Subject: New floor-care set for our main account

Hello,

We supply household appliances to a large brand that sells them under its own name. For next season it wants a robot vacuum that also mops, with a dock that empties it, refills it, washes and dries its cloth and charges it. Its customers don't want to touch dirt or water more than about once a week. Please design the complete set.

We expect to sell 200,000 sets a year. The brand reopens our price every year, so we need €185 ex works at the start and room for 3% less each year after.

The dock, with the robot in it, has to fit a space 420 mm wide, 550 mm deep and 500 mm high, not counting the cord. One person carries it home, so 13 kg at most. The robot must pass under furniture with 120 mm of clearance.

The dock should hold at least 1.5 litres of dust, 1.5 litres of clean water and 0.75 litres of dirty water. It plugs into a 230 V household socket and may draw 650 W. The robot should run for 1.8 hours on a charge.

It works on hard floors and rugs, among hair, grit and spilt water. It must sweep and mop right up to the skirting board on at least one side. When it crosses a rug, its wet cloth must be at least 20 mm clear of the floor. The set has to pass IEC 60335-1 and 60335-2-2.

Our plant and its regular suppliers cover what you would expect in this trade: toolmaking, plastics and rubber, pressed and turned metal, die casting, wire and springs, foam and textiles, painting and plating, circuit boards, and catalogue motors, pumps, sensors and batteries.

Please tell us plainly where a target can't be met.

Regards,
Purchasing and Product Management

**Design reasoning**

## What the targets work out to

I allow 4 kg for the robot, so 39 N on the floor, nearly all of it on two drive wheels. The hardest cases are backing up the dock's ramp and lifting the robot's rear to clear a rug. At 200,000 sets a year, almost every own piece can pay for a mould. The price then depends on few tools, cheap plastics and catalogue drives.

## Main choices

| Choice | Taken | Alternative, and why it loses |
|---|---|---|
| Place of tanks and bin | Above and behind the robot, overhanging its rear | Beside it: the dock's 27 L above its base, at 550 deep and 500 high, is 98 mm wide. With a 335 mm robot that makes 433 mm, over 420 |
| Clearing rugs | Tilt the whole robot | Raise only the pad by 20 mm: the floor above it rises as much, and the robot grows from 107 to 127 mm everywhere, not just on rugs, over 120 |
| Dock shell | Moulded, 3 mm | 1 mm steel: 0.5 m² at 4.4 kg/m² more adds 2.2 kg to 11.62, over 13 |

The overhang also saves depth. The upper housing is 234 mm deep. Set wholly behind the 343 mm robot, it would make 577 mm.

## Getting home and staying there

The robot backs up an 8° ramp and over two chocks that stand 2 mm proud. Two pointed tongues enter sockets in its rear with about 1 mm of play a side, before the refill nozzle and the suction snout meet it. Sprung contacts press on plated pads at 24 V.

Each wheel sits on a swing arm that is also its gearbox. Three spur stages give (44/12) × (50/12) × (44/12) = 56:1. At the 1 N·m peak the last mesh carries 1,000 / 17.6 = 57 N. On a 0.8 module tooth 6.8 mm wide that is 57 / (0.8 × 6.8 × 0.3) = 35 MPa, which acetal on nylon bears for short peaks. Cases, gears and wheels are the same on both sides and only the arm's lid is handed. The price aim decides that, since it saves a second set of moulds.

## Lifting the wet pad

A worm gearmotor turns a 5 mm hexagon shaft with two cams of 6 mm throw. Half a turn pushes the arms' horns back 12 mm and the wheels down. The robot then tips at least 13.5° about its caster. The pad's front edge, 183 mm behind the caster's axle, ends at least 42 mm above the floor. The worm holds this without current.

| Axis | Needs | Drive gives |
|---|---|---|
| Each wheel | 39 N × (0.14 ramp + 0.35 chock) × 35 mm / 2 = 0.33 N·m, briefly | 0.3 N·m, 1 peak |
| Lift | 39 N × 76 mm / 30 mm = 100 N; × 6 mm = 0.6 N·m, about 0.9 with friction | 0.8 N·m, 2 peak, for 1.5 s |
| Roller | to be tested on carpet | 0.07 N·m, so 3.5 N at the vanes |
| Side brush | to be tested | 0.03 N·m |
| Pad, sideways | about 3 N of wet friction | 10 N |
| Pad scrub | 3 N × 2 mm = 0.006 N·m | 0.07 N·m |
| Dock washer | 20 N × 8 mm / 2π / 0.6 = 42 N·mm | 127 N·mm (4 W at 300 rpm) |

The wheel runs on a 6800 ball bearing. The lift's acetal hubs run in open saddles, closed from above by ribs of the top cover.

## Reaching the skirting

A 145 mm roller with six rubber vanes reaches 1 mm into the floor. A one-tuft brush at the front left sweeps 8 mm past the robot's widest line. A rack moves the pad 25 mm to the left, so that the cloth stands 12 mm past that line, or 10 at the inner end of its scrubbing stroke. The plate that carries it has a radius of 160 mm, so the cloth meets the board first, by 2 mm. At 165 mm the plate's front corner would touch about 3 mm before the cloth.

## Dust, water and mains in one housing

Dust rises through a duct to the top of the bin, drops behind a baffle, and the air leaves through a mesh screen. The suction motor sits after a pre-filter, between rubber mounts, and blows out through a HEPA filter.

Both tanks stand at the front behind windows and lift out when the lid is open. Their valves close as they leave. Under the pad, a basin falls 1° to a sump. A bulkhead separates it from the pumps and boards, and a level sensor stops the wash. A fan with a 40 W heater dries the cloth; how fast is to be tested.

## Materials and processes

| Pieces | Material | Process, and what it asks of the shape |
|---|---|---|
| Plinth, tower, upper housing, motor housing, filter box, tank wells | PC-ABS V0 | Injection moulding; the outer walls lean 1°, slides form side openings |
| Ramp, bin, chassis, top cover, drive wheels | ABS, the cheapest that serves | Injection moulding; tall bosses are cored |
| Tanks, cup, sensor windows | PC | Injection moulding; the tanks are clear |
| Arm cases, caster fork, washer carriage | PA6-GF30 | Injection moulding |
| Gears, cams, pad carriage | Acetal and PA6, alternating through each wheel's gear train | Injection moulding; each toothed track in one mould half |
| Tyres, roller sleeve; bungs, hatch, flap | Natural rubber; EPDM | Pressed; thin lips strip off |
| Flat seals | Foam | Die-cut, squeezed by about 30% |
| Contacts; charging pads | Phosphor bronze; brass | Stamped, nickel plated |
| Lift shaft; washer rod | C45 hexagon; 304 round | Sawn from drawn bar |

Motors, pumps, blower, lidar, valves, filters, supply and the four-cell pack are bought. The pad's two drives are the same gearmotor.

## Leads and hoses

The robot's harness fans out from a board in the nose, with slack at the arms and the pad's carriage and loops for lifting the cover. Wheel leads pass slots in the wells with their plugs on. Pin counts are still to be set, so that two sockets take the same plug only if they have the same supply on the same pins. In the dock, leads and hoses are plugged in from behind through an opening 200 mm wide, which a cover then closes.

## Assembly and service

The robot's chassis takes the caster and wheel modules from below, then most drives, the board and the lidar from above, then the cover and bumper. The dock is stacked upward from the plinth. There are 101 screws, most of them thread-forming, so no inserts are needed. The user takes out cup, filter, pad, tanks and bin without tools. The roller guard unclips. The battery hatch has two screws.

## Check against the brief

| Target | Verdict |
|---|---|
| 420 × 550 × 500 mm | Met: 364 × 482 × 447, over the bumper and the odour dial. The bin comes out sideways and the tanks upward, so in so tight a space the dock must be pulled out first |
| 13 kg | Met without packing: 11.62 kg. That leaves 1.38 kg for the carton, which is still to be designed |
| Robot under 120 mm | Met when level: 107 mm. Missed with the rear raised: over 150 mm, so it can't carry a wet pad across a rug under such furniture. May it go round such rugs while mopping? |
| Dust 1.5 L | Met: about 1.8 L below the pipe's mouth |
| Clean water 1.5 L | Met: about 1.8 L, of which 1.6 above the low-level sensor |
| Dirty water 0.75 L | Met: about 0.86 L up to the sensor |
| Emptying once a week | To be tested: the dirty tank allows 0.86 / 7 = 0.12 L of wash water a day |
| 230 V, 650 W | Met at nominal power, as the controller makes dryer and pumps wait for the suction motor: 600 W suction + about 31 W charging = 631 W. If the motor's tolerance exceeds the 19 W left, charging must wait too |
| 1.8 h a charge | Missed at full suction: 44.4 Wh / 40 W = 1.1 h for the blower alone. At reduced suction the whole robot may average 24.7 W; to be tested. The controller holds the standard setting to that; if it cleans too weakly, dearer 3,500 mAh cells allow 14.8 × 3.5 / 1.8 = 28.8 W |
| Skirting, one side | Sweeping: met on the left, in a pass with the pad drawn in; with the pad out, the brush stops short of the board. Mopping: met on the left, as the cloth reaches √(164² − 55²) = 154.5 mm from the pad's middle and the front corner of its plate only √(160² − 48²) = 152.6 mm |
| Cloth 20 mm clear on rugs | To be tested: at least 42 mm at its lowest edge, if the robot tips forward with every load of dust and water |
| Hair, grit, spilt water | To be tested. The slots for leads and lift horns in the wheel wells are open to spray, so a shield for the electronics has to be worked out |
| IEC 60335 | To be tested |
| €185, then 3% less a year | Not costed, so not shown: parts, tools and assembly must be priced before release; served by ABS, shared left and right pieces, brushed motors and thread-forming screws |

Weak spots I accept, unless a change is named:

- With the rear raised, the nose is only 1 to 2.5 mm off the floor, so the robot must back onto a rug. Its cliff sensors all sit ahead of the axle, so it could back off a stair onto someone: safe backing is missed. It needs two more behind the pad that also work when raised, with the floor then about 75 mm below them. Still to be worked out are a sensor that tells this from a stair and bears the spray, its seat under the cup, and its lead's way past the pad's sliding carriage. The roller is lifted too, so the robot can't vacuum a rug with a wet pad. The controller therefore does rugs first, with the pad still dry; the drag on pile has to be tested. If it is too great, the user has to take the pad off to vacuum a rug, which breaks the once-a-week aim; a way to leave the pad in the dock must then be worked out.
- The tilt relies on a centre of mass only about 2 mm ahead of the axle, an estimate still to be tested. A full tank moves it 0.13 kg × 120 mm / 4.13 kg = 4 mm back. Unless the estimate includes that water, the robot tips the wrong way, and weight must move forward.
- The front edge clears 12 mm and the caster wheel is 22 mm, so only low door sills can be crossed.
- The roller head is rigid and doesn't follow uneven floors.
- The dock's scrubber sweeps 264 × 57 mm of a pad that is up to 309 × 79 mm. The edges lie on the wash tray, which is open over only 269 × 63 mm, so neither scrubber nor spray reaches them. As the left edge wipes the skirting, washing is partly missed: the tray's opening, the basin under it and the scrubber's reach must grow before release.
- The plinth carries the enclosed mains supply and the cord. As the dock is always plugged in, ABS would be a fire risk there, so the plinth has the tower's V0 grade, at a higher price and 67 g more. It must still pass the glow-wire test.

The model below has neither the rear cliff sensors nor the pin counts yet. For safety, the sensors must be settled before we release it.

design.py (build123d, millimetres) builds the pieces and their assembly, and ends with product, the parts list, where each made piece names the folder of its shop programs. Its other words: bodies: what moves as one, the first standing still; joins: how the copies of a body hold; joints: a tree, each at 0 in the pose drawn; stops: copies that meet at the end of a range; loops: pins that close a linkage; couples: gears, screws, belts and cables; followers: pushed along until they touch; springs: their two ends; cables: drawn only; order: each copy with the way it comes from, and how far; show: about six seconds of the product at work; along: threaded on before the wire is fixed; bends: pressed aside as the other moves; limbs: a latch, tab or flap that bends as part of its piece; yearly: how many are made in a year; spec: the ratings, loads, sizes and flows of such a product; drives: what moves each axis. Part 1 of 5:

FILE: design.py
"""Robot vacuum and mop with its self-emptying, self-washing dock."""
from functools import cache
from math import acos, atan2, cos, degrees, hypot, pi, radians, sin, sqrt, tan

from build123d import *


# ---------------------------------------------------------------- sizes: moulding and screws
DRAFT = 0.5
SMALL, MEDIUM, LARGE = 2.2, 2.9, 3.5  # thread-forming screws
PILOT = {SMALL: 1.75, MEDIUM: 2.3, LARGE: 2.8}
CLEAR = {SMALL: 2.5, MEDIUM: 3.2, LARGE: 3.9}
BOSS = {SMALL: 5, MEDIUM: 6.2, LARGE: 7.4}
EAR = 2  # thickness of the bought units' mounting ears
PEG, PEG_PITCH, SWITCH_H = 2, 6.5, 5.8  # the holes of a D2F-size microswitch; the sensor modules have the same

# ---------------------------------------------------------------- sizes: dock (y = 0 is its back)
HALF_W, FRONT, FRONT_R, BACK_R = 182, -241, 42, 12  # plan at the plinth's widest line
LEAN, DOCK_WALL = 1, 3
FOOT_H, PLINTH_LOW, PLINTH_HIGH, BAND_Z, SEAM, LID_Z, TOP = 2, 25, 53, 203, 231, 431, 440
PLINTH_FLOOR = FOOT_H + DOCK_WALL
PLINTH_FRONT, PLINTH_BREAK, CHEEK_FRONT, BAND_END, LID_END = -256, -97, -254, -146, -112
CHEEK_LOW, CHEEK_SLOPE, CHEEK_TIP = 87, 11.5, 11.5
BAY = [(149.5, -183.5, 6), (93, -146, 150), (39, -127.5, 100)]  # half of the wall behind the robot
BIN_X, BIN_Y, BIN_END = -9, -106.5, 146
BIN_LOW, BIN_HINGE_X, BIN_PINS, BIN_CATCH_Y, BIN_CATCH_Z = SEAM + 4.6, 157, ((-97, 1), (-12.6, -1)), -55, 256  # its floor is a hinged door
WINDOW_X, WINDOW_Y, WINDOW_Z, WINDOW_DEPTH, WINDOW_BEVEL = 121, -182, (258, 410), 8, 5
RIB_PITCH, RIB_SPREAD, RIB_COUNT, WINDOW_R = 2.7, 0.11, 14, 6  # the grooves of the front spread out from the middle
DOOR_Y, DOOR_Z, DOOR_W, DOOR_H, DOOR_R = -64, 317, 89, 122, 8
VENT_Y, VENT_Z, VENT_W, VENT_ROWS = -62, 162, 40, 11
SLIT_L, SLIT_H, SLIT_PITCH, SLIT_ROW = 5.6, 1.6, 8, 3.6
GRIP_Y, GRIP_Z, GRIP_DEPTH = (-99, -20), (373, 410), 29.5
DIAL, DIAL_D, DIAL_TOP, BAYONET_Z = (100, -52), 64, 447, (LID_Z - 2.3, LID_Z + 0.6)
HINGE_Y, HINGE_Z, HINGE_PIN = -116.5, 436, 2.5
PIN_LOOSE, PIN_TIGHT = HINGE_PIN + 0.25, HINGE_PIN - 0.04
LUG, KNUCKLE_X = (163.3, 171.3), 155
TANK_BACK, TANK_TOP, TANK_INSET, CLEAN_X, DIRTY_X, TANK_WALL = -122, 424, 9, 58, -98, 2.5
VALVE_X, VALVE_Y = 132, -200
HANDLE_Y, BUNG_Y, BUNG_D, TANK_LID = -161, -198, 26, 2.2
TANK_FEET = {side: [(side * x, y) for x in xs for y in (-154, -212)] for side, xs in ((1, (76, 148)), (-1, (117, 148)))}
CLASP_X, CLASP_Z, CLASP_ROOM, TANK_SEAL = -123, 410, 3.5, 2.1  # the two clasps and the seal of the dirty tank's lid
TOWER_WELLS = [(x, y) for s in (1, -1) for x, y in ((s * 150, -120), (s * 120, -24))]
HOUSING_WELLS = [(35, -190), (-35, -190), (-70, -127)]
BAND_SCREWS = [(s * x, y) for s in (1, -1) for x, y in ((157, -171), (168, -155))]
HOSE_HOLES, LEAD_HOLES = [(134, -155), (-134, -155)], [(-24, -115), (-42, -116)]
HOUSING_TONGUES = [(BIN_X - DOCK_WALL / 2, -30, DOCK_WALL, 16), (100, BIN_Y - DOCK_WALL / 2, 16, DOCK_WALL)]
SERVICE_HALF, SERVICE_PLAY, SERVICE_TOP, SERVICE_SCREWS = 100, 0.5, SEAM - DOCK_WALL, [(80, -5), (-80, -5)]  # the cover over the wiring
PORT_Z, SNOUT_W, SNOUT_H, SNOUT_END, SNOUT_GAP = 83, 68, 28, -150, 3.5
RISER_Y, RISER_X, RISER_W, RISER_HALF = -84, 35, 42, 15
SCREEN_Y, SCREEN_Z, SCREEN_SIZE, BIN_GAP, BIN_MAGNET = -45, 411, (46, 24, 90), 2.5, (-11, -66)
HALL_ASIDE = 10  # the bin's Hall switch faces the rim of its magnet
BOX_X, BOX_TOP, BOX_FLOOR, PRE_FILTER_Z, CHUTE_X, CHUTE_FLOOR, CHUTE_GAP = -153, TOP - 4.5, 377, (385, 397), (-38, -21.5), 284, 4.5
PORT_DRAFT = LEAN + DRAFT  # the bin's port leans with the housing, and its slide draws level
DOOR_RIM_DROP = 2  # the filter lies below the middle of its door, under the catch
POD_X, POD_Y, POD_W, POD_H, POD_L, POD_AXIS, POD_FOOT = -153, -60, 96, 142, 105, 14, 15
POD_LEAD, INLET_D, INLET_Z = (-34, -16), 42, 314
POD_WALL, POD_FOOT_HALF = 2.5, 33
POD_SLOTS = [(25, -9), (-25, -9), (-32.5, POD_L + 8)]
POD_FEET = [(POD_X + x, POD_Y + y) for y, x in POD_SLOTS]
CONTACT_X, CONTACT_Y, CONTACT_Z, HOLDER_L, PAD_ANGLE = 103, -171.5, 125, 32, 36
NOZZLE_Z, LOCATOR_Z, LOCATOR_SIZE, BEACON = 104.2, 82, (32, 13, 37), (40, 124)
ROD_Y, SCREW_Y, WASHER_Z, WASHER_END, WASHER_TRAVEL = -226, -182, 19, 137.5, 250
WASHER_Y, ROD_D = (ROD_Y + SCREW_Y) / 2, 6
SUMP_Y, SUMP_D, SUMP_FLOOR, SPRAYS, SPRAY_SEAT = -152, 22, 2.6, [(42, -150, 0), (-42, -150, 0)], 24
OVER_BARBS, BARB_BORE, BARB_PLUG_L, SPRAY_AXIS, DRIP_AXIS = 14, 1.5, 2, 5, 3.5  # spray and drip nozzles: the last of each row has its onward barb plugged
BASIN_HALF, BASIN_BACK, BASIN_NECK, BASIN_RIM, BASIN_FALL, BULKHEAD = 135.4, -139, -242, 14.5, 1, 20
NUT_SEAT, NUT_SCREWS = 4, [(8, 0), (-8, 0)]  # the flange of a Tr8 nut
WASHER_SCREWS = [(s * (WASHER_END + 9), WASHER_Y + y) for s in (1, -1) for y in (-5, 5)]
WASHER_SWITCHES, WASHER_SEAT = [(s * (WASHER_TRAVEL / 2 + 14.8), -162, -90) for s in (1, -1)], 15
GASKETS = {"filter": (80, 108, 5, 3, 6), "bin": (57, 35, 6.5, 3.5, 15.5), "motor": (56, 56, 6.5, 6.5, 27.9), "riser": (40.8, 28.8, 4.2, 4.2, 2), "dial": (51, 51, 5, 3, 25.4),
           "throat": (59, 30, 4.4, 4.4, 2), "blower": (88, 42.6, 4, 3, 3)}  # width, height, rim, thickness, radius; each is squeezed by 30%
PUMPS, PUMP_EAR, MOUNT_Z = [(x, -72) for x in (-92, -56, -20)], 36, 14
DRYER, DRYER_EAR = (-143, -72), 24
SUPPLY, SUPPLY_EAR, BOARD_Z = (52, -30), 50, 40
CONTROLLER, CONTROLLER_SIZE = (70, -88), (110, 56)
CONTROLLER_HOLES = [(s * 50, t * 23) for s in (1, -1) for t in (1, -1)]
DOCK_SOCKETS = {"supply": (-12, 23), "dryer": (-24.75, 23), "clean pump": (-49, 12), "refill pump": (-49, 4), "waste pump": (-49, -4), "washer": (36, -23), "contacts": (21, -23),
                "beacon": (8, -23), "basin": (-4, -23), "band": (-18, -23), "housing": (-35, -23)}
CORD_X, CORD_Z = 152, 33.5
PLUG = (-20, 19, 16)  # on the floor behind the dock
FEET = [(s * 160, y) for s in (1, -1) for y in (-20, -140, -228)]
RAMP_HALF, RAMP_FRONT, RAMP_TIP, TRACK_X, TOOTH_PITCH, HOOK_X = 167, -432, -458, 88, 7.5, 60

# ---------------------------------------------------------------- sizes: robot (origin on the floor under its middle)
TILT, DOCKED_Y, DOCKED_Z = 8, -301, 24
R, PANEL_R, WALL = 168, 167.7, 2
BELLY, FLOOR, REAR_UNDER, REAR_FLOOR, REAR_Y = 14, 16.5, 18, 20, 52
BUMPER_Z, PANEL_Z, COVER_Z, DECK, RIM, HEIGHT = 25, 32, 68.5, 84, 87, 107
ROOF = DECK - 1.5
CEILING = ROOF - WALL
BUMP, BUMPER_WALL, INLAY = 3, 2.4, 1.2
GAP_Y, GAP_SLOPE, GAP = -24, 0.41, 8.5
NOSE_R = 162
NOSE_WINDOW, BEZEL, NOSE_PANEL = (23, 76, 28, 73), (40.6, 50), (79, 76.5)
OVAL, FLANK, SQUARE, RUB = (-108, -60.5, 46, 72, 12.9), (-54, -32, 46, 59.5, 6.7), (-88, -71, 31, 43.5, 2), (-68.5, -29, 28.6, 36.8, 4)
JET, JET_D = (14, 57), 13
LIDAR_Y, CAP_D, CAP_Z, TURRET_POST_R, LIDAR_Z = -21, 95, 96.5, 35.5, 70
TURRET_POSTS = [(TURRET_POST_R * cos(radians(a)), LIDAR_Y + TURRET_POST_R * sin(radians(a))) for a in (45, 135, 225, 315)]
LIDAR_EARS = [(30, -54), (-30, -54), (20, 19), (-20, 19)]
KEY_Y, KEY_ROOT, KEY_PITCH, KEY_BOARD_Z, KEY_SCREW_X, KEY_SWITCH_H = -118, -104, 23, 73, 41, 5
BADGE_Y = 58
TANK_Y, CUP_HALF, CUP_Y, TANK_SEAM, TANK_STEP, TANK_R = 92, 35.5, 42, 51, 54.5, 167
PORT, PORT_MID, SOCKET_X, SOCKET_Y, REFILL, REFILL_Y = (57, 19), 36, 60, 162, (-51, 59.5), 153
OUTLET, TANK_VENT, TANK_LEVEL = (-80, 30), (-100, 104), (-47, 56)  # filled to its sensor, the right chamber holds 0.13 l of water
FILTER_X, FILTER_Z, FILTER_SIZE, COMB_Y, CUP_HATCH = 84, 44.6, (79, 34, 12), range(99, 156, 5), (0, 76, 46, 52, 6)  # the left chamber holds the filter
LATCH_HALF, LATCH_ROOT, LATCH_CATCH, LATCH_PRESS = 15, 118, 143, 4.6
REAR_WINDOW, PAD_Z, PAD_SIZE = (20, 60, 71.5, 81.5, 1), 77, (34, 8)
WHEEL_D, WHEEL_W, TRACK, ARM_X, ARM_L, ARM_DROP = 70, 18, 240, 109.5, 76, 26
AXLE_Z = WHEEL_D / 2
STAGES = [(0.5, 12, 44), (0.6, 12, 50), (0.8, 12, 44)]  # module, pinion, wheel: 56 to 1
SHIFT = 0.3
SECOND_AT, FIRST_AT, MOTOR_AT = (sum(m * (a + b) / 2 for m, a, b in STAGES[k:]) for k in (2, 1, 0))
CASE_DEPTH, HORN, HORN_PEG, GEAR_PINS = 14.5, 38, 34, [(FIRST_AT, 0), (SECOND_AT, 0)]
ARM_SCREWS = [(38, 19.5), (38, -19.5), (-23.5, 0)]
SPRING_X, SPRING_POST_Y, SPRING_POST_D, SPRING_L = 99.5, -11.5, 5, 60
WHEEL_SPRING, BUMPER_SPRING = (7.5, 1), (6, 0.5)  # coil and wire
WELL_X, WELL_LOW, WELL_MID, WELL_HIGH = 90.3, 50, 58.5, 72.5
PIVOT_X = 101
PIVOT_SCREWS = [(s * (PIVOT_X + x), -93) for s in (1, -1) for x in (-15, 15)]
CAM_R, CAM_THROW, LIFT_Y, LIFT_Z, LIFT_POST_X, LIFT_HEX, LIFT_END = 11, 6, -85.6, 63.5, 84, 5, 98.6
CAM_FACES, CAM_RELIEF, LIFT_SADDLE = (93.2, 100.8), 0.7, 21
CAM_RIBS = CAM_FACES[0] - 1.2, CAM_FACES[1] + 1.5
LIFT_EARS, LIFT_FOOT = [(-72, -76), (-72, -62)], 47
CASTER_Y, CASTER_D, CASTER_TRAIL, CASTER_TOP = -134, 22, 6, 26
ROLLER_Y, ROLLER_Z, ROLLER_D, ROLLER_L, TUNNEL_R, THROAT_HALF, THROAT_TOP = -8, 19.2, 40.5, 145, 21, 27, 51
ROLLER_MOTOR, ROLLER_EARS, ROLLER_FOOT, SLEEVE_BORE = (30, 44), [(-80.5, -37), (-80.5, 49.5)], 27, 24.4
TUNNEL_END, GUARD_FRONT, GUARD_BACK, GUARD_CATCH_X, SKID_X = -ROLLER_L / 2 - 0.7, -33.5, 17, 57, 66
BRUSH, BRUSH_R, BRUSH_FOOT, BRUSH_SEAT = (96, -110), 80, 25, 8.6
BRUSH_EARS = [(BRUSH[0] + s * 11, BRUSH[1] + s * 10) for s in (1, -1)]
BATTERY_Y, BATTERY, BATTERY_TOP = -58, (72, 38, 38), 53  # four 18650 cells, two by two
HATCH_SCREWS, BATTERY_PLUG = [(59, BATTERY_Y), (-44.5, BATTERY_Y)], (46.5, BATTERY_Y, 40)  # the pack plugs in beside its well
BLOWER_X, BLOWER_Y, BLOWER_Z, BLOWER_D, BLOWER_L, BLOWER_RIB_Y, JET_DUCT_L = 69, 83, 50, 56, 38, 72, 5
MOP_FRONT, MOP_BACK, MOP_R, CLOTH_R, MOP_OUT, SCRUB_THROW = 54, 135, 160, 164, 25, 2  # the cloth stands out past its plate, to meet the skirting first
MOP_Y, CARRIAGE_Z, SLIDER_Z, PLATE_Z, PAD_T = 72, (14.6, 17.6), (9, 11.2), (4.3, 6.3), 5
CARRIAGE_POSTS = [(-44, 63), (84, 63), (84, 83)]
SLIDER_POSTS = [(-100, 63), (-14, 80), (40, 72)]
MAGNETS, PLATE_PEGS, PLATE_PLAY = [(-78, 78), (14, 66)], [(-92, 82), (52, 64)], 1
DRIP_Y, DRIP_PITCH, DRIP_HOLE, HOOK_TAPES = 99, 50, (-140, 62), [(0, 66), (0, 122)]
DRIPS = [(k * DRIP_PITCH + MOP_OUT / 2, DRIP_Y, 0) for k in range(-2, 3)]
SCRUB_X, RACK_X, RACK_M, RACK_TEETH, GEARMOTOR_EAR, GEARMOTOR_FOOT, SCRUB_FOOT = -118, -62, 0.8, 14, 13.5, 25, 21.6
RACK_PINION_Y = MOP_Y + RACK_M * RACK_TEETH / 2
TAIL_HALF, TAIL_Y, TAIL_D = 58, 159, 8
TAIL_SCREWS = [(42, 150), (-42, 150)]
COVER_POSTS, POST_TOP = [(s * x, y) for s in (1, -1) for x, y in ((77, -50), (146, 45), (127, -86))], 73
MAIN_BOARD_Y, MAIN_BOARD_Z, MAIN_BOARD_SIZE = -110, 41, (160, 56)
MAIN_BOARD_HOLES = [(s * x, y) for s in (1, -1) for x, y in ((71, -8), (40, 19))]
MAIN_SOCKETS = {"water pump": (-71, 23.5), "water level": (-30.5, 23.5), "lidar": (-20, 23.5), "receiver": (-8.5, 23.5), "blower": (4.5, 23.5), "charge": (16, 23.5), "battery": (28, 22),
                "jet valve": (49, 23.5), "side brush": (58, 23.5), "left wheel": (71, 12), "right wheel": (-69, 7.5), "lift": (-54, 7.5), "mop": (-58, -0.5), "roller": (-40.5, 4),
                "right sensors": (-59, -23.5), "carpet": (-45, -23.5), "nose": (-33.5, -23.5), "keys": (-19, -23.5), "bumper": (-6, -23.5), "speaker": (4, -23), "left sensors": (34, -23.5)}
KEY_BOARD_SIZE, KEY_SOCKET = (92, 22), (-11.5, -7)
NOSE_POSTS, NOSE_FOOT = [(42, -145), (-42, -145)], 36
CLIFFS = [(s * x, y) for s in (1, -1) for x, y in ((57, -139), (149, -12))]
BUMPER_POSTS = [(73, -130), (-73, -130)]
BUMPER_SPRING_X, BUMPER_SPRING_Y, BUMPER_SPRING_L = 31, -146, 18.5
SPEAKER, CARPET, WATER_PUMP, JET_VALVE, JET_SEAT = (49, -110), (-49, -110), (-96, -110), (148, JET[0], 90), JET[1] - 10
WATER_PUMP_EARS = [(s * 12, -s * 12) for s in (1, -1)]
BUMP_SWITCHES = [(59, -149, 22), (-59, -149, 158)]
DROP_SWITCHES, DROP_SEAT = [(s * 88.3, -61.5, 90) for s in (1, -1)], 61
WALL_SENSORS = [(s * 143, -48, 90) for s in (1, -1)]
MOP_SWITCH, RECEIVER = (-132.3, MOP_Y + 4.5, -90), (40, 146, 0)

# ---------------------------------------------------------------- sketch and feature helpers
PLANES = {"z": (Plane.XY, 1), "x": (Plane.YZ, 1), "y": (Plane.XZ, -1)}
FAR = 600


def slope(angle):
    return tan(radians(angle))


def outline(*corners):
    """A sketch through corners (u, v), or (u, v, radius) where they are rounded."""
    points = [Vector(*c[:2]) for c in corners]
    if sum(a.cross(b).Z for a, b in zip(points, points[1:] + points[:1])) < 0:
        return outline(*corners[::-1])
    arcs = []
    for k, (corner, p) in enumerate(zip(corners, points)):
        radius = corner[2] if len(corner) > 2 else 0
        back, on = (points[k - 1] - p).normalized(), (points[(k + 1) % len(points)] - p).normalized()
        half = radians(back.get_angle(on)) / 2
        arcs.append((p + back * (radius / tan(half)), p + (back + on).normalized() * (radius / sin(half) - radius), p + on * (radius / tan(half))) if radius > 0 else (p, None, p))
    edges = []
    for (a, middle, b), following in zip(arcs, arcs[1:] + arcs[:1]):
        edges += [Edge.make_three_point_arc(a, middle, b)] if middle is not None else []
        edges += [Edge.make_line(b, following[0])] if (following[0] - b).length > 1e-6 else []
    return Face(Wire(edges))


def rect(u0, u1, v0, v1, radius=0):
    return outline((u0, v0, radius), (u1, v0, radius), (u1, v1, radius), (u0, v1, radius))


def oblong(u, v, width, height, radius=0):
    return rect(u - width / 2, u + width / 2, v - height / 2, v + height / 2, radius)


def disc(u, v, d):
    return Face(Wire.make_circle(d / 2, Plane(origin=(u, v, 0))))


def discs(spots, d):
    return [disc(u, v, d) for u, v, *_ in spots]


def ring(u, v, outer, inner):
    return disc(u, v, outer) - disc(u, v, inner)


def link(p, d, q, e=None):
    """The outline round two circles: d across at p, e across at q."""
    p, q, a, b = Vector(*p), Vector(*q), d / 2, (e or d) / 2
    along, spread = (q - p).normalized(), degrees(acos((a - b) / (q - p).length))
    left, right = along.rotate(Axis.Z, spread), along.rotate(Axis.Z, -spread)
    return Face(Wire([Edge.make_line(p + right * a, q + right * b), Edge.make_three_point_arc(q + right * b, q + along * b, q + left * b),
                      Edge.make_line(q + left * b, p + left * a), Edge.make_three_point_arc(p + left * a, p - along * a, p + right * a)]))


def both(corners):
    """Half an outline, and its mirror image across u = 0."""
    return [*corners, *((-c[0], *c[1:]) for c in corners[::-1])]


def flipped(sketch, side):
    return sketch if side > 0 else sketch.mirror(Plane.YZ)


def grown(sketch, by):
    return Face(sketch.faces()[0].outer_wire().offset_2d(by, kind=Kind.INTERSECTION)) if by else sketch


def frame(sketch, wall):
    return sketch - grown(sketch, -wall)


def prisms(sketches, start, end, draft=DRAFT, axis="z"):
    """Extrusions along an axis that have the sketch's size at start and narrow toward end."""
    plane, way = PLANES[axis]
    start, end, solids = start * way, end * way, []
    for face in (f for sketch in (sketches if isinstance(sketches, list) else [sketches]) for f in sketch.faces()):
        solid = Solid.extrude(face.moved(Pos(0, 0, start)), (0, 0, end - start))
        if draft:
            sides = [f for f in solid.faces() if abs(f.normal_at().Z) < 0.5]
            solid = solid.draft(sides, Plane(origin=(0, 0, start), z_dir=(0, 0, end - start)), draft)
        solids.append(solid.moved(plane.location))
    return solids


def prism(sketch, start, end, draft=DRAFT, axis="z"):
    return prisms(sketch, start, end, draft, axis)[0]


def across(sketch, x0=-FAR, x1=FAR):
    """A side view (y, z), extruded across the product."""
    return prism(sketch, x0, x1, 0, "x")


def spun(*profile, at=(0, 0)):
    """A profile (radius, z) revolved about an upright axis."""
    return Solid.revolve(outline(*profile).moved(Plane.XZ.location), 360, Axis.Z).moved(Pos(*at) * Rot(0, 0, 100))


def pad(sketches, start, end, draft=DRAFT, axis="z"):
    add(prisms(sketches, start, end, draft, axis))


def pocket(sketches, start, end, draft=DRAFT, axis="z"):
    add(prisms(sketches, start, end, draft, axis), mode=Mode.SUBTRACT)


def block(sketches, start, end, axis="z"):
    pad(sketches, start, end, 0, axis)


def pierce(sketches, start, end, axis="z"):
    pocket(sketches, start, end, 0, axis)


def cut(*solids):
    add(list(solids), mode=Mode.SUBTRACT)


def keep(solid):
    add(solid, mode=Mode.INTERSECT)


def bosses(spots, base, top, screw=MEDIUM, cored_from=None):
    """Screw bosses on the face at base; tall ones are cored out from the face behind it."""
    way = 1 if top > base else -1
    d = BOSS[screw] + (1.6 if cored_from is not None else 0)
    pad(discs(spots, d), top, base - way * 0.3, -DRAFT)
    if cored_from is None:
        pierce(discs(spots, PILOT[screw]), top, base - way * 0.8)
    else:
        depth = top - way * 3.2 * screw
        cut(*prisms(discs(spots, PILOT[screw] + 0.08), top, depth), *prisms(discs(spots, d - 3.2), depth - way * 2, cored_from, -DRAFT))


def wells(spots, top, bottom, d, wall, screw):
    """Hollow posts, open at top, with a screw hole in their floor."""
    way = 1 if bottom > top else -1
    pad(discs(spots, d), top + way, bottom)
    cut(*prisms(discs(spots, d - 2 * wall), top, bottom - way * wall), *prisms(discs(spots, CLEAR[screw]), bottom - way * (wall + 1), bottom, 0))


def seated(seat, z=0):
    return Pos(seat[0], seat[1], z) * Rot(0, 0, seat[2])


def seats(places, base, top):
    """A rib with two pointed pegs, onto which a switch, sensor or nozzle is pressed."""
    way, spots = 1 if top > base else -1, [(-PEG_PITCH / 2, 0), (PEG_PITCH / 2, 0)]
    pegs = [d.moved(seated(p)) for p in places for d in discs(spots, PEG + 0.08)]
    pad([oblong(0, 0, 11, 2.4).moved(seated(p)) for p in places], top, base - way * 1.8, -DRAFT)
    block(pegs, top, top + way * 3)
    pad(pegs, top + way * 3, top + way * 4.5, 15)


def slits(u, v, width, rows):
    """Rows of staggered vent slits."""
    found = []
    for row in range(rows):
        for k in range(-8, 9):
            middle = (k + row % 2 / 2) * SLIT_PITCH
            a, b = max(middle - SLIT_L / 2, -width / 2), min(middle + SLIT_L / 2, width / 2)
            found += [(u + (a + b) / 2, v + (row - (rows - 1) / 2) * SLIT_ROW, b - a, SLIT_H)] if b - a > 1.1 else []
    return found


def gear(module, teeth, shift=0, turn=0):
    """Involute teeth of 20 degrees, thinned for 0.16 module of backlash in a pair."""
    pitch = module * teeth / 2
    base, tip, root = pitch * cos(radians(20)), pitch + module * (0.95 + shift), pitch - module * (1.25 - shift)
    involute = lambda r: tan(acos(base / r)) - acos(base / r)
    half = lambda r: (pi / 2 + 2 * shift * slope(20) - 0.08) / teeth + involute(pitch) - involute(max(r, base))
    low, edges = max(base, root), []
    for k in range(teeth):
        at = lambda r, side, n=k: Vector(r, 0).rotate(Axis.Z, turn + n * 360 / teeth + side * degrees(half(r)))
        rising, falling = ([at(r, side) for r in (low, (low + tip) / 2, tip)] for side in (-1, 1))
        edges += [Edge.make_line(at(root, -1), rising[0])] if low > root else []
        edges += [Edge.make_three_point_arc(*rising), Edge.make_line(rising[2], falling[2]), Edge.make_three_point_arc(*falling[::-1])]
        edges += [Edge.make_line(falling[0], at(root, 1))] if low > root else []
        edges += [Edge.make_line(at(root, 1), at(root, -1, k + 1))]
    return Face(Wire(edges))


def flatted(d, flat, u=0, v=0):
    """A round with one flat, so far from its middle."""
    return disc(u, v, d) - rect(u + flat, u + d, v - d, v + d)


def hexagon(flats, u=0, v=0):
    return outline(*((u + flats / sqrt(3) * cos(k * pi / 3), v + flats / sqrt(3) * sin(k * pi / 3)) for k in range(6)))


def frame_at(origin, x_dir, z_dir):
    return Plane(origin=origin, x_dir=x_dir, z_dir=z_dir).location


# ---------------------------------------------------------------- dock: bodies that its shells are cut from
ROBOT = Pos(0, DOCKED_Y, DOCKED_Z) * Rot(TILT, 0, 0)


def lean(z):
    """How far the dock's walls have come in at this height."""
    return (z - PLINTH_LOW) * slope(LEAN)


def ramp_z(y):
    return DOCKED_Z + (y - DOCKED_Y) * slope(TILT)


def under_ramp(drop=0):
    return across(outline((-FAR, ramp_z(-FAR) - drop), (0, ramp_z(0) - drop), (0, -100), (-FAR, -100)))


def under_seam():
    return across(outline((50, PLINTH_HIGH), (PLINTH_BREAK, PLINTH_HIGH), (CHEEK_FRONT, PLINTH_LOW), (-300, PLINTH_LOW), (-300, -50), (50, -50)))


def dock_plan(z, inset=0):
    i = lean(z) + inset
    return outline(*both([(HALF_W - i, -i, max(BACK_R - i, 1)), (HALF_W - i, FRONT + i, FRONT_R - i)]))


def tower_plan(inset=0):
    return grown(outline(*both([(HALF_W, 0, BACK_R), (HALF_W, BAY[0][1], 27), (*BAY[0][:2], 0), *BAY[1:]])), -inset)


@cache
def tower_body(inset=0):
    top = lambda y: CHEEK_LOW - inset + (y - CHEEK_FRONT) * slope(CHEEK_SLOPE)
    cheek = grown(outline((HALF_W, -100), (HALF_W, CHEEK_FRONT, 4.5), (HALF_W - CHEEK_TIP, CHEEK_FRONT, 4.5), BAY[0][:2], (160, -100)), -inset)
    below = across(outline((-300, 0), (-300, top(-300)), (-140, top(-140)), (-140, 0)))
    with BuildPart() as body:
        pad(tower_plan(inset), PLINTH_LOW, SEAM - inset, LEAN)
        pocket(rect(-FAR, FAR, -FAR, BAND_END + inset), BAND_Z - inset, SEAM + 1, -DRAFT)
        add([prism(flipped(cheek, side), PLINTH_LOW, 116, LEAN) & below for side in (1, -1)])
    return body.part


def housing_plan(inset=0):
    i = lean(SEAM)
    w, r = HALF_W - i, FRONT_R - i
    return grown(outline((-w, -i, BACK_R - i), (-w, FRONT + i, r), (w, FRONT + i, r), (w, BIN_Y), (BIN_X, BIN_Y), (BIN_X, -i)), -inset)


@cache
def housing_body(inset=0):
    with BuildPart() as body:
        pad(housing_plan(inset), SEAM, TOP - inset - (1.5 if inset else 0), LEAN)
        pierce(rect(-FAR, FAR, -FAR, LID_END + 0.3 + inset), LID_Z - inset, TOP + 1)
    return body.part


def tank_plan(side, short=0):
    """A tank's outline at its rim: 1 clean, -1 dirty."""
    i = lean(WINDOW_Z[1]) - lean(PLINTH_LOW) + TANK_INSET
    inner, back, front = CLEAN_X if side > 0 else -DIRTY_X, TANK_BACK - short, FRONT + i + short
    return flipped(outline((inner, back, 8), (inner, front, 8), (HALF_W - i, front, FRONT_R - i), (HALF_W - i, back, 8)), side)


def bin_plan(inset=0):
    return rect(inset, BIN_END - inset, BIN_Y + 0.5 + inset, -lean(SEAM) - inset, 9 - inset)


def cover_plan(inset=0):
    return rect(-HALF_W + lean(TOP) + 5 + inset, BIN_X - 8.5 - inset, LID_END + 5 + inset, -lean(TOP) - 5 - inset, 2)


def box_plan(out=0):
    return rect(BOX_X - out, BIN_X - 11.5 + out, LID_END + 8 - out, -15.5 + out, 5 + out)


def bin_port(out=0):
    return oblong(0, 0, SCREEN_SIZE[0] + 2 * out, SCREEN_SIZE[1] + 2 * out, 10 + out)


def grille(opening):
    """Its bars leave slots 5 wide, which no finger passes."""
    return opening - [oblong(7 * k + 3.5, 0, 2, FAR) for k in range(-3, 3)]


POD = frame_at((POD_X + POD_H / 2 * slope(LEAN), POD_Y, SEAM + POD_H / 2 * cos(radians(LEAN))), (0, 1, 0), (1, 0, -slope(LEAN)))
DOOR = frame_at((-HALF_W + lean(DOOR_Z), DOOR_Y, DOOR_Z), (0, 1, 0), (1, 0, -slope(LEAN)))
CHUTE_PORT = frame_at((CHUTE_X[0] - 2.5 + (BOX_FLOOR - INLET_Z) * slope(DRAFT), POD_Y, INLET_Z), (0, 1, 0), (1, 0, slope(DRAFT)))
MOTOR_SEAT = POD.inverse() * CHUTE_PORT * Pos(0, 0, -CHUTE_GAP)  # parallel to the wall that it seals on
SERVICE = frame_at((0, -lean(SERVICE_TOP), SERVICE_TOP), (1, 0, 0), (0, -1, -slope(LEAN)))
BIN_PORT = frame_at((BIN_X - lean(SCREEN_Z) + lean(SEAM), SCREEN_Y, SCREEN_Z), (0, 1, 0), (1, 0, slope(LEAN)))
BADGE = frame_at((0, FRONT + lean(SEAM), SEAM), (1, 0, 0), (0, -1, -slope(DRAFT)))


# ---------------------------------------------------------------- dock: base
@cache
def plinth_room():
    return prism(rect(-HALF_W + 2.8, HALF_W - 2.8, PLINTH_FRONT + 2.6, -2.8, 7), PLINTH_HIGH, PLINTH_FLOOR)


def hook_notches():
    return prisms([oblong(s * HOOK_X, PLINTH_FRONT, 31, 12) for s in (1, -1)], PLINTH_LOW + 1, 19)


def basin_plan(out=0):
    """It reaches the plinth's walls in front, under the lowest edge of pad and tray; the washer's motor and switches stand dry beside it."""
    side, front = HALF_W - 3.4 + out, PLINTH_FRONT + 3.2 - out
    return outline(*both([(BASIN_HALF + out, BASIN_BACK + out), (BASIN_HALF + out, BASIN_NECK + out), (side, BASIN_NECK + out), (side, front, 6)]))


def basin_floor(drop=0):
    """All that lies under the basin's floor, which falls to the sump from all sides."""
    z, far = PLINTH_FLOOR - drop, 240
    return spun((0, -30), (SUMP_D + far, -30), (SUMP_D + far, z + far * slope(BASIN_FALL)), (SUMP_D, z), (0, z), at=(0, SUMP_Y))


def pilot_ribs():
    """Their sloped tips lead the tower onto the plinth."""
    inner = lean(PLINTH_HIGH) + DOCK_WALL + 0.15
    profile = outline((1.5, PLINTH_FLOOR - 0.3), (1.5, PLINTH_HIGH - 0.5), (inner, PLINTH_HIGH - 0.5), (inner + 0.1, PLINTH_HIGH + 2), (inner + 1.5, PLINTH_HIGH + 5), (6.8, PLINTH_HIGH + 5), (7.8, PLINTH_FLOOR - 0.3))
    rib = across(profile) & prism(rect(-1.1, 1.1, 0, 10), PLINTH_FLOOR - 0.3, PLINTH_HIGH + 5)
    return [rib.moved(Pos(x, y) * Rot(0, 0, turn)) for s in (1, -1) for x, y, turn in ((s * HALF_W, -30, s * 90), (s * HALF_W, -90, s * 90), (s * 126, 0, 180), (s * 25, 0, 180))]


def make_plinth():
    plan = outline(*both([(HALF_W, 0, BACK_R - 2), (HALF_W, PLINTH_FRONT, 6)]))
    with BuildPart() as plinth:
        pad(plan, PLINTH_LOW, FOOT_H)
        pad(plan, PLINTH_LOW, PLINTH_HIGH, LEAN)
        cut(plinth_room())
        keep(under_seam())
        cut(*hook_notches())
        pierce([rect(s * 166, s * 190, CORD_Z - 2.5, CORD_Z + 2.5) for s in (1, -1)], -7, 1, "y")  # cord notches
        pierce(disc(CORD_X, CORD_Z, 11), -5, 1, "y")
        # wash basin, its sump, and the bulkhead before the electrics
        add(prism(basin_plan(1), FOOT_H + 1, BASIN_RIM, 0) & basin_floor())
        cut(prism(basin_plan(-0.5), FOOT_H, BASIN_RIM) & basin_floor(DOCK_WALL))
        pad([flipped(outline((BASIN_HALF, BASIN_BACK + 1), (BASIN_HALF, BASIN_NECK), (179.5, BASIN_NECK), (179.5, BASIN_NECK + 2), (BASIN_HALF + 2, BASIN_NECK + 2), (BASIN_HALF + 2, BASIN_BACK + 1)), s) for s in (1, -1)], PLINTH_FLOOR - 0.3, BASIN_RIM)
        pad(disc(0, SUMP_Y, SUMP_D + 4.6), FOOT_H + 0.3, SUMP_FLOOR - 2.2, 10)
        pocket(disc(0, SUMP_Y, SUMP_D), PLINTH_FLOOR + 0.1, SUMP_FLOOR, 10)
        pad(rect(-179.5, 179.5, BASIN_BACK, BASIN_BACK + 2.2), PLINTH_FLOOR - 0.3, BULKHEAD)
        pierce([disc(s * 160, -205, 4) for s in (1, -1)], FOOT_H, PLINTH_FLOOR)  # weep holes
        pad([rect(x - 1, x + 1, BASIN_BACK + 1, -2.5) for x in (-112, -2, 135)], PLINTH_FLOOR - 0.3, 11)  # floor ribs
        add(pilot_ribs())
        bosses(TOWER_WELLS, PLINTH_FLOOR, PLINTH_HIGH, LARGE, FOOT_H)
        bosses(WASHER_SCREWS, PLINTH_FLOOR, WASHER_Z - 5)
        bosses([(x, y + s * PUMP_EAR) for x, y in PUMPS for s in (1, -1)] + [(DRYER[0] + s * DRYER_EAR, DRYER[1] + s * 34) for s in (1, -1)], PLINTH_FLOOR, MOUNT_Z)
        bosses([(SUPPLY[0] + s * SUPPLY_EAR, SUPPLY[1]) for s in (1, -1)] + [(CONTROLLER[0] + x, CONTROLLER[1] + y) for x, y in CONTROLLER_HOLES], PLINTH_FLOOR, BOARD_Z, MEDIUM, FOOT_H)
        seats(WASHER_SWITCHES, PLINTH_FLOOR, WASHER_SEAT)
        seats(SPRAYS, PLINTH_FLOOR, SPRAY_SEAT)
    return plinth.part


def ramp_plan():
    return outline(*both([(RAMP_HALF, PLINTH_FRONT - 1), (RAMP_HALF, RAMP_FRONT, 24), (54, RAMP_FRONT, 8), (38, RAMP_TIP, 24)]))


def hook_rooms():
    return prisms([oblong(s * HOOK_X, PLINTH_FRONT + 3.5, 34, 10) for s in (1, -1)], 21.5, 0, -DRAFT)


def make_ramp():
    back = PLINTH_FRONT - 1
    groove = lambda y: outline((y - 2.2, ramp_z(y - 2.2) + 0.3), (y - 1, ramp_z(y) - 1.7), (y + 1, ramp_z(y) - 1.5), (y + 2.2, ramp_z(y + 2.2) + 0.3))
    with BuildPart() as ramp:
        pad(ramp_plan(), 0, 32, LEAN)
        keep(under_ramp())
        cut(prism(grown(ramp_plan(), -2.8), 0, 32, LEAN) & under_ramp(3.4))
        ribs = [rect(x - 1.2, x + 1.2, RAMP_FRONT + 22, back - 1) for x in (-135, -105, -30, 30, 105, 135)] + [rect(-165.5, 165.5, y - 1.2, y + 1.2) for y in (-301, -350)]
        add([rib & under_ramp(2.5) for rib in prisms(ribs, 30, 0)])  # ribs under the wheel tracks
        cut(*(across(groove(back - 6 - k * TOOTH_PITCH), s * TRACK_X, s * (RAMP_HALF + 1)) for k in range(23) for s in (1, -1)))
        chock = outline((-9.5, -2), (-12, 2), (-13.5, 2), (-21, -2))
        add([across(chock, s * (TRACK - WHEEL_W) / 2, s * (TRACK + WHEEL_W) / 2).moved(ROBOT) for s in (1, -1)])  # chocks keep the robot against the contacts
        cut(*hook_rooms())
        hook = outline((back - 1.5, 21.5), (back + 6.9, 21.5), (back + 6.7, 13), (back + 4.1, 13), (back + 3.9, 19), (back - 1.5, 19))
        add([across(hook) & prism(oblong(s * HOOK_X, back, 30, 20), 21.5, 12) for s in (1, -1)])  # hooks
    return ramp.part


def make_wash_tray():
    """Lies in the plane of the ramp."""
    with BuildPart() as tray:
        block(outline(*both([(166.5, 46, 2), (146, 116, 4), (92, 154, 148), (38, 172.5, 98)])), -2.8, -0.3)
        pad([ring(s * x, y, 11, 7) for s in (1, -1) for x, y in ((100, 54), (30, 54), (70, 148))], -2.5, -46)  # legs
        pad(rect(-125, 125, 45.9 + 12, 60), -2.5, -8)
        pierce(rect(0.8 - BASIN_HALF, BASIN_HALF - 0.8, 61, 124, 5), -3, 0)
        pierce(rect(-160, 160, 49, 52), -1.2, 0)  # a gutter with drain slots, over the basin
        pierce([rect(-22, 22, 49, 52), *(rect(s * a, s * b, 49, 52) for s in (1, -1) for a, b in ((38, 92), (108, 160)))], -3, 0)
        cut(basin_floor().moved(ROBOT.inverse()))
    return tray.part


def make_washer_block():
    """Holds one end of the guide rod and of the lead screw; z is outward along them."""
    half = (SCREW_Y - ROD_Y) / 2
    with BuildPart() as end:
        pad(rect(-half - 11, half + 11, -11, 11, 3), 0, 4)
        pad(rect(-10.5, 10.5, -5.05, -2.45), 3.5, 14)
        pierce(discs([(s * half, 0) for s in (1, -1)], ROD_D + 0.1), 0, 2.8)  # the floors of these seats trap rod and screw
        pierce(discs([(s * half, 0) for s in (1, -1)], 3.4) + discs([(s * half + t * 8, 0) for s in (1, -1) for t in (1, -1)], 2.3), 0, 4)
        pierce([link((s * 5, 9), CLEAR[MEDIUM], (s * 5, 20)) for s in (1, -1)], -6, -2, "y")
    return end.part


def make_washer_rod():
    with BuildPart() as rod:
        block(disc(0, 0, ROD_D), -WASHER_END - 2.6, WASHER_END + 2.6)
    return rod.part


def make_washer_carriage():
    top = lambda y, less=0: (y, ramp_z(y) - 7 / cos(radians(TILT)) - less)
    profile = (outline(top(-239), top(-177), top(-177, 2.5), top(-239, 2.5)) + disc(ROD_Y, WASHER_Z, 11) + disc(SCREW_Y, WASHER_Z, 15.5) + link((SCREW_Y - 8, WASHER_Z), BOSS[MEDIUM], (SCREW_Y + 8, WASHER_Z))
               + rect(ROD_Y, -158, WASHER_Z - 1.2, WASHER_Z + 1.2) + [outline((y - 1.2, WASHER_Z), (y + 1.2, WASHER_Z), top(y + 1.2, 1), top(y - 1.2, 1)) for y in (ROD_Y, SCREW_Y)])
    bores = [disc(ROD_Y, WASHER_Z, ROD_D + 0.3), disc(SCREW_Y, WASHER_Z, 10.4)]
    with BuildPart() as carriage:
        for side in (1, -1):
            pad(profile, 0, side * 10, LEAN, "x")
            pierce(bores, 0, side * 2.5, "x")
            pocket(bores, side * 2.5, side * 10, -LEAN, "x")
        pocket(disc(SCREW_Y, WASHER_Z, 23), NUT_SEAT, 10, -LEAN, "x")
        pocket([disc(SCREW_Y + u, WASHER_Z, PILOT[MEDIUM] + 0.1) for u, _ in NUT_SCREWS], NUT_SEAT, -4, LEAN, "x")
    return carriage.part


def make_scrubber():
    """Its two lips stretch over the carriage's table."""
    with BuildPart() as scrubber:
        block(rect(-9, 9, 63, 122, 2), -7, -4.5)
        block(rect(-12.3, 12.3, 68, 118), -7, -4.5)
        pad([rect(s * 9.6, s * 12.3, 68, 118) for s in (1, -1)], -7, -9.4, 0)
        pad([rect(x - 1.1, x + 1.1, 64, 121) for x in (-6, 0, 6)], -4.5, 0.6, 4)
    return scrubber.part


# ---------------------------------------------------------------- dock: tower
def locator_plan(inset=0):
    width, height, _ = LOCATOR_SIZE
    return link((height / 2 - width / 2, 0), height - 2 * inset, (width / 2 - height / 2, 0))


def bay_openings():
    return [oblong(0, PORT_Z, SNOUT_W, SNOUT_H, 4), disc(REFILL[0], NOZZLE_Z, 10), oblong(*BEACON, 24, 10, 2), *(locator_plan().moved(Pos(s * SOCKET_X, LOCATOR_Z)) for s in (1, -1)),
            *(oblong(s * CONTACT_X, CONTACT_Z, 22, 30, 3) for s in (1, -1))]


def service_pilots():
    return [solid.moved(SERVICE) for solid in prisms(discs(SERVICE_SCREWS, PILOT[MEDIUM] + 0.2), DOCK_WALL - 1, DOCK_WALL + 8.5, LEAN)]


def make_tower():
    with BuildPart() as tower:
        add(tower_body())
        cut(tower_body(DOCK_WALL), under_seam())
        wells(TOWER_WELLS, SEAM, PLINTH_HIGH, 25, 2.5, LARGE)
        bosses(POD_FEET + HOUSING_WELLS[2:], SEAM - DOCK_WALL, SEAM - 13, LARGE)
        bosses(BAND_SCREWS, BAND_Z - DOCK_WALL, BAND_Z - 13, LARGE)
        pierce(discs(POD_FEET + HOUSING_WELLS[2:], PILOT[LARGE]) + [oblong(RISER_X, RISER_Y, RISER_W - 1, 2 * RISER_HALF - 1, 2), *discs(LEAD_HOLES, 9)], SEAM - 4, SEAM)
        pierce(discs(BAND_SCREWS, PILOT[LARGE]) + discs(HOSE_HOLES, 11), BAND_Z - 4, BAND_Z)
        pierce([oblong(*slit) for slit in slits(VENT_Y, VENT_Z, VENT_W, VENT_ROWS)], -HALF_W, -170, "x")
        pierce(bay_openings(), -170, -120, "y")
        pierce([oblong(x, y, w + 0.2, d + 0.2) for x, y, w, d in HOUSING_TONGUES], SEAM - 4, SEAM)
        pierce(rect(-SERVICE_HALF, SERVICE_HALF, PLINTH_HIGH - 1, SERVICE_TOP), -8, 0, "y")
        add([prism(oblong(u, -10, 6.4, 14), SERVICE_TOP + 0.3, SERVICE_TOP - 8.5) & tower_body(DOCK_WALL) for u, _ in SERVICE_SCREWS])  # lugs of the service cover
        cut(*service_pilots())
    return tower.part

def make_service_cover():
    """Goes on last, when all leads and hoses are plugged in; its tongues stand behind the plinth's rim. z points into the dock."""
    low = (PLINTH_HIGH - SERVICE_TOP) / cos(radians(LEAN)) + 0.1
    with BuildPart() as cover:
        block(rect(SERVICE_PLAY - SERVICE_HALF, SERVICE_HALF - SERVICE_PLAY, low, -0.2), 0, DOCK_WALL)
        pad([rect(s * 45, s * 75, low - 4, low + 6) for s in (1, -1)], DOCK_WALL - 0.6, DOCK_WALL + 1.6, 0)
        pierce(discs(SERVICE_SCREWS, CLEAR[MEDIUM]), 0, DOCK_WALL)
    return cover.part


def bay_wall(out=0):
    return prism(tower_plan(-out), PLINTH_LOW, SEAM, LEAN)


def make_bay_liner():
    """The dark wall behind the robot."""
    with BuildPart() as liner:
        add(prism(rect(-146, 146, PLINTH_HIGH, BAND_Z - 0.2), -100, -200, 0, "y") & bay_wall(2.2))
        cut(bay_wall())
        pierce([grown(hole, 0.2) for hole in bay_openings()], -175, -120, "y")
    return liner.part


def robot_back(out):
    return prism(disc(0, 0, 2 * (TANK_R + out)), -20, HEIGHT, 0).moved(ROBOT)


def riser_profile():
    low, high, left, right = PORT_Z - SNOUT_H / 2 - 2, PORT_Z + SNOUT_H / 2 + 8, RISER_X - RISER_W / 2, RISER_X + RISER_W / 2
    half = SNOUT_W / 2 + 2
    return outline((-half, low, 6), (half, low, 6), (half, high, 30), (right, 160, 60), (right, SEAM + 20), (left, SEAM + 20), (left, 170, 30), (-half, high, 12))


def riser_room(way):
    return prism(grown(riser_profile(), -2.2), RISER_Y, RISER_Y + way * (RISER_HALF - 2.2), axis="y")


def snout_room():
    return prism(oblong(0, PORT_Z, SNOUT_W - 4, SNOUT_H - 4, 2.5), RISER_Y - RISER_HALF + 3, SNOUT_END, axis="y")


def make_riser(way):
    """Half of the duct from the robot's port to the bin: -1 the front half, with the snout."""
    with BuildPart() as riser:
        pad(riser_profile(), RISER_Y, RISER_Y + way * RISER_HALF, axis="y")
        cut(riser_room(way))
        if way < 0:
            pad(oblong(0, PORT_Z, SNOUT_W - 0.1, SNOUT_H - 0.1, 4), -124, RISER_Y - RISER_HALF + 1, -DRAFT, "y")
            pad(oblong(0, PORT_Z, SNOUT_W - 0.1, SNOUT_H - 0.1, 4), -124, SNOUT_END, axis="y")
            cut(snout_room(), robot_back(SNOUT_GAP))
        pierce(rect(-FAR, FAR, -FAR, FAR), SEAM - DOCK_WALL, SEAM + 30)
    return riser.part


def make_port_gasket():
    with BuildPart() as gasket:
        block(frame(oblong(0, PORT_Z, SNOUT_W + 1.6, SNOUT_H + 1.6, 5), 4), -130, SNOUT_END, "y")
        keep(robot_back(SNOUT_GAP))
        cut(robot_back(-1.4))
    return gasket.part


def make_dryer_duct():
    """Blows warm air under the wash tray, at the pad."""
    mouth = oblong(DRYER[0] + 16, 29, 24, 17, 3)
    with BuildPart() as duct:
        pad(mouth, DRYER[1] - 29, -152, 1, "y")
        block(grown(mouth, 3), DRYER[1] - 29, DRYER[1] - 31, "y")
        pocket(grown(mouth, -2), DRYER[1] - 29, -152, 1, "y")
    return duct.part


def make_gasket(name):
    width, height, rim, thickness, radius = GASKETS[name]
    with BuildPart() as gasket:
        block(oblong(0, 0, width, height, radius) - oblong(0, 0, width - 2 * rim, height - 2 * rim, max(radius - rim, 1)), 0, thickness)
    return gasket.part


def holder_body(inset=0):
    behind = prism(rect(-50, 50, inset, 80).moved(Rot(0, 0, -PAD_ANGLE)), -20, 20, 0)
    return prism(oblong(0, 0, 22 - 2 * inset, 30 - 2 * inset, 3 - 0.9 * inset), HOLDER_L, -12, axis="y") & behind


def make_contact_holder():
    """Stands out of the bay wall along -y; its face is square to the robot's charging pad."""
    with BuildPart() as holder:
        add(holder_body())
        cut(holder_body(2))
        pierce([oblong(0, s * 10.8, 11, 1.4) for s in (1, -1)], -10, 12, "y")
    return holder.part


def strip(thickness, width, *runs):
    """A bent strip: straight runs along x, and between them bends (angle, inner radius), up if positive."""
    at, heading, solids = Vector(0, thickness / 2), 0, []
    for run in runs:
        side = Vector(0, 1).rotate(Axis.Z, heading)
        section = Face(Wire.make_polygon([at + side * (u * thickness / 2) + Vector(0, 0, v * width / 2) for u, v in ((1, 1), (1, -1), (-1, -1), (-1, 1))]))
        if isinstance(run, tuple):
            way = 1 if run[0] > 0 else -1
            axis = Axis(at + side * (way * (run[1] + thickness / 2)), (0, 0, way))
            solids.append(Solid.revolve(section, abs(run[0]), axis))
            at, heading = axis.position + (at - axis.position).rotate(Axis.Z, run[0]), heading + run[0]
        else:
            step = Vector(run, 0).rotate(Axis.Z, heading)
            solids.append(Solid.extrude(section, step))
            at += step
    return [s.moved(Rot(90, 0, 0)) for s in solids]


CONTACT_T, CONTACT_W, CONTACT_RUNS, CONTACT_FREE = 0.2, 8, (3, (27, 1), 16, (-57, 1.5), 3), 7  # when free, the leaf stands 2 further out
CONTACT_TAIL, TAB_R = 7, 0.6


def make_contact():
    with BuildPart() as contact:
        add(strip(CONTACT_T, CONTACT_W, *CONTACT_RUNS))
        add([s.moved(Rot(0, 0, 180)) for s in strip(CONTACT_T, CONTACT_W, (-90, TAB_R), CONTACT_TAIL)])
    return contact.part


def make_nozzle():
    with BuildPart() as nozzle:
        add(spun((1.7, -8), (3, -8), (3.15, 0), (4.94, 0), (4.82, 6), (4, 9), (3.2, 24), (2.4, 28), (2.2, 33.5), (1, 33.5)))
    return nozzle.part


def make_locator():
    """A tongue that fills the robot's socket to 1 a side; its pointed end catches a robot that is 9 off centre."""
    width, height, length = LOCATOR_SIZE
    point = lambda i: prism(outline(*both([(width, -1), (width, length - 30 - i / 2), (8 - i / 2, length - i, 3 - i)])), -height, height, 0, "y")
    with BuildPart() as locator:
        add(prism(locator_plan(0.05), 0, length) & point(0))
        cut(prism(locator_plan(2.05), 0, length) & point(2))
    return locator.part


@cache
def band_room():
    return prism(dock_plan(SEAM, 2.5), SEAM, BAND_Z + 2.5)


def make_band():
    """The bright band is the rim of the tray that the tanks stand on."""
    tower = prism(tower_plan(lean(BAND_Z) - 0.3) & rect(-FAR, FAR, BAND_END - 0.3, 0), BAND_Z - 1, SEAM + 1, DRAFT)
    with BuildPart() as band:
        pad(dock_plan(SEAM), SEAM, BAND_Z)
        cut(band_room())
        pad([rect(x - 1.1, x + 1.1, FRONT + lean(SEAM) + 1.5, BAND_END - 3) for x in (-108, -62, 66, 108)], BAND_Z + 2, SEAM)  # ribs under the tanks
        pad([ring(s * VALVE_X, VALVE_Y, 25, 20) for s in (1, -1)], BAND_Z + 2, BAND_Z + 9)  # valve seats
        bosses(HOUSING_WELLS[:2], BAND_Z + 2.5, SEAM, LARGE, BAND_Z)
        cut(tower, prism(rect(-FAR, FAR, -120, 10), 0, FAR, 0), *prisms([rect(s * 95, s * FAR, BAND_END - 0.3, 0) for s in (1, -1)], BAND_Z - 1, SEAM + 1))
        pad(discs(HOSE_HOLES, 15), BAND_Z + 2, BAND_Z + 7)  # collars keep drips out of the tower
        pierce(discs(BAND_SCREWS, CLEAR[LARGE]), BAND_Z, BAND_Z + 3)
        pocket(discs(HOSE_HOLES, 11.2), BAND_Z + 7, BAND_Z)
        pierce(oblong(0, BAND_Z + 5, 12, 4, 1.9), FRONT, FRONT + 8, "y")
    return band.part


def make_badge():
    with BuildPart() as badge:
        pad(outline(*both([(60, 0), (54, -17, 4)])), 0, 1.4, 15)
    return badge.part


# ---------------------------------------------------------------- dock: upper housing
def make_housing():
    front, notch = FRONT + lean(SEAM), lambda i: outline(*both([(23 + i, LID_Z + 1), (18.5 + i, LID_Z - 15 - i, 4 + i)]))
    grooves = [outline((x - 1.2, front - 0.4), (x + 1.2, front - 0.4), (x, front + 0.8)) for x in (k * (RIB_PITCH + abs(k) * RIB_SPREAD) for k in range(-RIB_COUNT, RIB_COUNT + 1))]
    with BuildPart() as housing:
        add(housing_body())
        cut(housing_body(DOCK_WALL))
        add(prism(notch(2.5), FRONT, FRONT + 20, 0, "y") & prism(rect(-40, 40, FRONT + lean(LID_Z) + 1, FRONT + 19), LID_Z - 1, 400))
        cut(prism(notch(0), FRONT, FRONT + 20, 0, "y") & prism(rect(-40, 40, FRONT - 5, FRONT + 16.5), LID_Z + 1, 400))  # finger notch
        cut(*(Solid.extrude(g.moved(Pos(0, 0, SEAM)), (0, lean(LID_Z) - lean(SEAM), LID_Z - SEAM)) for g in grooves))
        wells(HOUSING_WELLS, LID_Z, SEAM, 26, 2.5, LARGE)
        pierce([grown(tank_plan(side), 0.6) for side in (1, -1)], LID_Z - DOCK_WALL - 0.01, LID_Z)
        pocket(cover_plan(), TOP, TOP - 3, 0)  # seat of the filter cover
        pierce(box_plan(), TOP - 8, TOP - 2)
        add(prism(rect(-HALF_W, -157.5, -72.5, -35.5, 4), BOX_TOP + 0.3, TOP - 11.5) & housing_body(1))
        pocket(rect(-HALF_W, -160, -70, -38, 2), TOP, TOP - 9)  # its finger notch
        lug = link((HINGE_Y, HINGE_Z - 0.5), 5, (HINGE_Y, LID_Z - 0.2), 5.3)
        add([across(lug, s * LUG[0], s * LUG[1]) for s in (1, -1)])
        pierce(disc(HINGE_Y, HINGE_Z - 0.5, HINGE_PIN + 0.2), -175, 175, "x")
        for side in (1, -1):
            pierce(rect(FRONT - 1, WINDOW_Y, *WINDOW_Z), side * WINDOW_X, side * HALF_W, "x")
        pierce(oblong(DOOR_Y, DOOR_Z, DOOR_W + 0.8, DOOR_H + 0.8, DOOR_R + 0.4), -HALF_W, -170, "x")
        pierce(grille(bin_port(-1)).moved(Pos(SCREEN_Y, SCREEN_Z)), BIN_X - 8, BIN_X, "x")
        pad([oblong(*tongue) for tongue in HOUSING_TONGUES], SEAM, SEAM - 4, 5)
    return housing.part


def dock_body(inset):
    return prism(dock_plan(SEAM, inset), SEAM, TOP, LEAN)


def make_window_frame(side):
    """The bevelled rim of a tank window."""
    low, high = WINDOW_Z
    x, y = HALF_W - lean(high), FRONT + lean(high)
    mouth = outline((WINDOW_X + 1, y - 10), (WINDOW_X + 1, y - 1), (WINDOW_X + 1 + WINDOW_BEVEL, y + WINDOW_DEPTH), (WINDOW_X + 1 + WINDOW_BEVEL, y + 20),
                    (x - 20, WINDOW_Y - 1 - WINDOW_BEVEL), (x - WINDOW_DEPTH, WINDOW_Y - 1 - WINDOW_BEVEL), (x + 1, WINDOW_Y - 1), (x + 10, WINDOW_Y - 1), (x + 10, y - 10))
    bevel = degrees(atan2(WINDOW_DEPTH, WINDOW_BEVEL))
    sills = [prism(dock_plan(z, -0.5), z + way * 0.8, z + way * 7, bevel) for z, way in ((low, 1), (high, -1))]
    tip = (HALF_W - FRONT - 2 * FRONT_R) / sqrt(2) + FRONT_R - lean(low)
    drafted = across(outline((-tip, low), (0, low + tip * slope(0.7)), (0, high - tip * slope(0.7)), (-tip, high))).moved(Rot(0, 0, 45))
    edges = lambda z: ((WINDOW_X + FRONT + lean(z) + 1.4) / sqrt(2), (HALF_W - lean(z) + WINDOW_Y - 1.4) / sqrt(2))
    (a, b), (c, d), skin = edges(low), edges(high), (WINDOW_X - FRONT - lean(high)) / sqrt(2)
    rounded = outline((a, low + 0.4, WINDOW_R), (b, low + 0.4, WINDOW_R), (d, high - 0.4, WINDOW_R), (c, high - 0.4, WINDOW_R))  # blends in the four corners
    blend = prism(grown(rounded, 30 * slope(LEAN)), -skin - 30, -skin + 60, LEAN, "y").moved(Rot(0, 0, 45))
    with BuildPart() as rim:
        add((dock_body(0) - dock_body(WINDOW_DEPTH)) & prism(rect(WINDOW_X + 0.06, FAR, -FAR, WINDOW_Y - 0.06), low, high, 0))
        cut(prism(mouth, low + 0.8, high - 0.8, 0).cut(*sills) & blend)
        keep(drafted.moved(Pos(3, -3)))
        if side < 0:
            mirror(about=Plane.YZ, mode=Mode.REPLACE)
    return rim.part


def rimmed_top(plan, recess):
    """A top cover with a raised rim: its skirt stands on the housing."""
    pad(plan, LID_Z + 0.3, TOP, LEAN)
    pocket(grown(plan, -2.6), LID_Z + 0.3, TOP - 3.7, LEAN)
    pocket(recess, TOP, TOP - 1.3, 30)


def hinge_bore(side):
    return across(disc(HINGE_Y, HINGE_Z - 0.5, HINGE_PIN - 0.04), side * (KNUCKLE_X - 0.3), side * HALF_W)


def make_lid():
    plan = dock_plan(LID_Z)
    with BuildPart() as lid:
        rimmed_top(plan, grown(plan, -5))
        knuckle = link((HINGE_Y, HINGE_Z - 0.5), 6.2, (HINGE_Y, HINGE_Z + 0.5), 6.4) & rect(-FAR, FAR, 0, TOP - 1.5)
        add([across(knuckle, s * KNUCKLE_X, s * (LUG[0] - 0.4)) for s in (1, -1)])
        keep(across(rect(-FAR, HINGE_Y, LID_Z, TOP + 1) + rect(-FAR, HINGE_Y + 1.4, TOP - 3.7, TOP + 1) + disc(HINGE_Y, HINGE_Z - 0.5, 8.4)))
        pierce([rect(s * (LUG[0] - 0.4), s * (LUG[1] + 0.4), HINGE_Y - 3.5, LID_END + 2) for s in (1, -1)], LID_Z, TOP + 1)  # room for the hinge lugs
        cut(hinge_bore(1), hinge_bore(-1))
    return lid.part
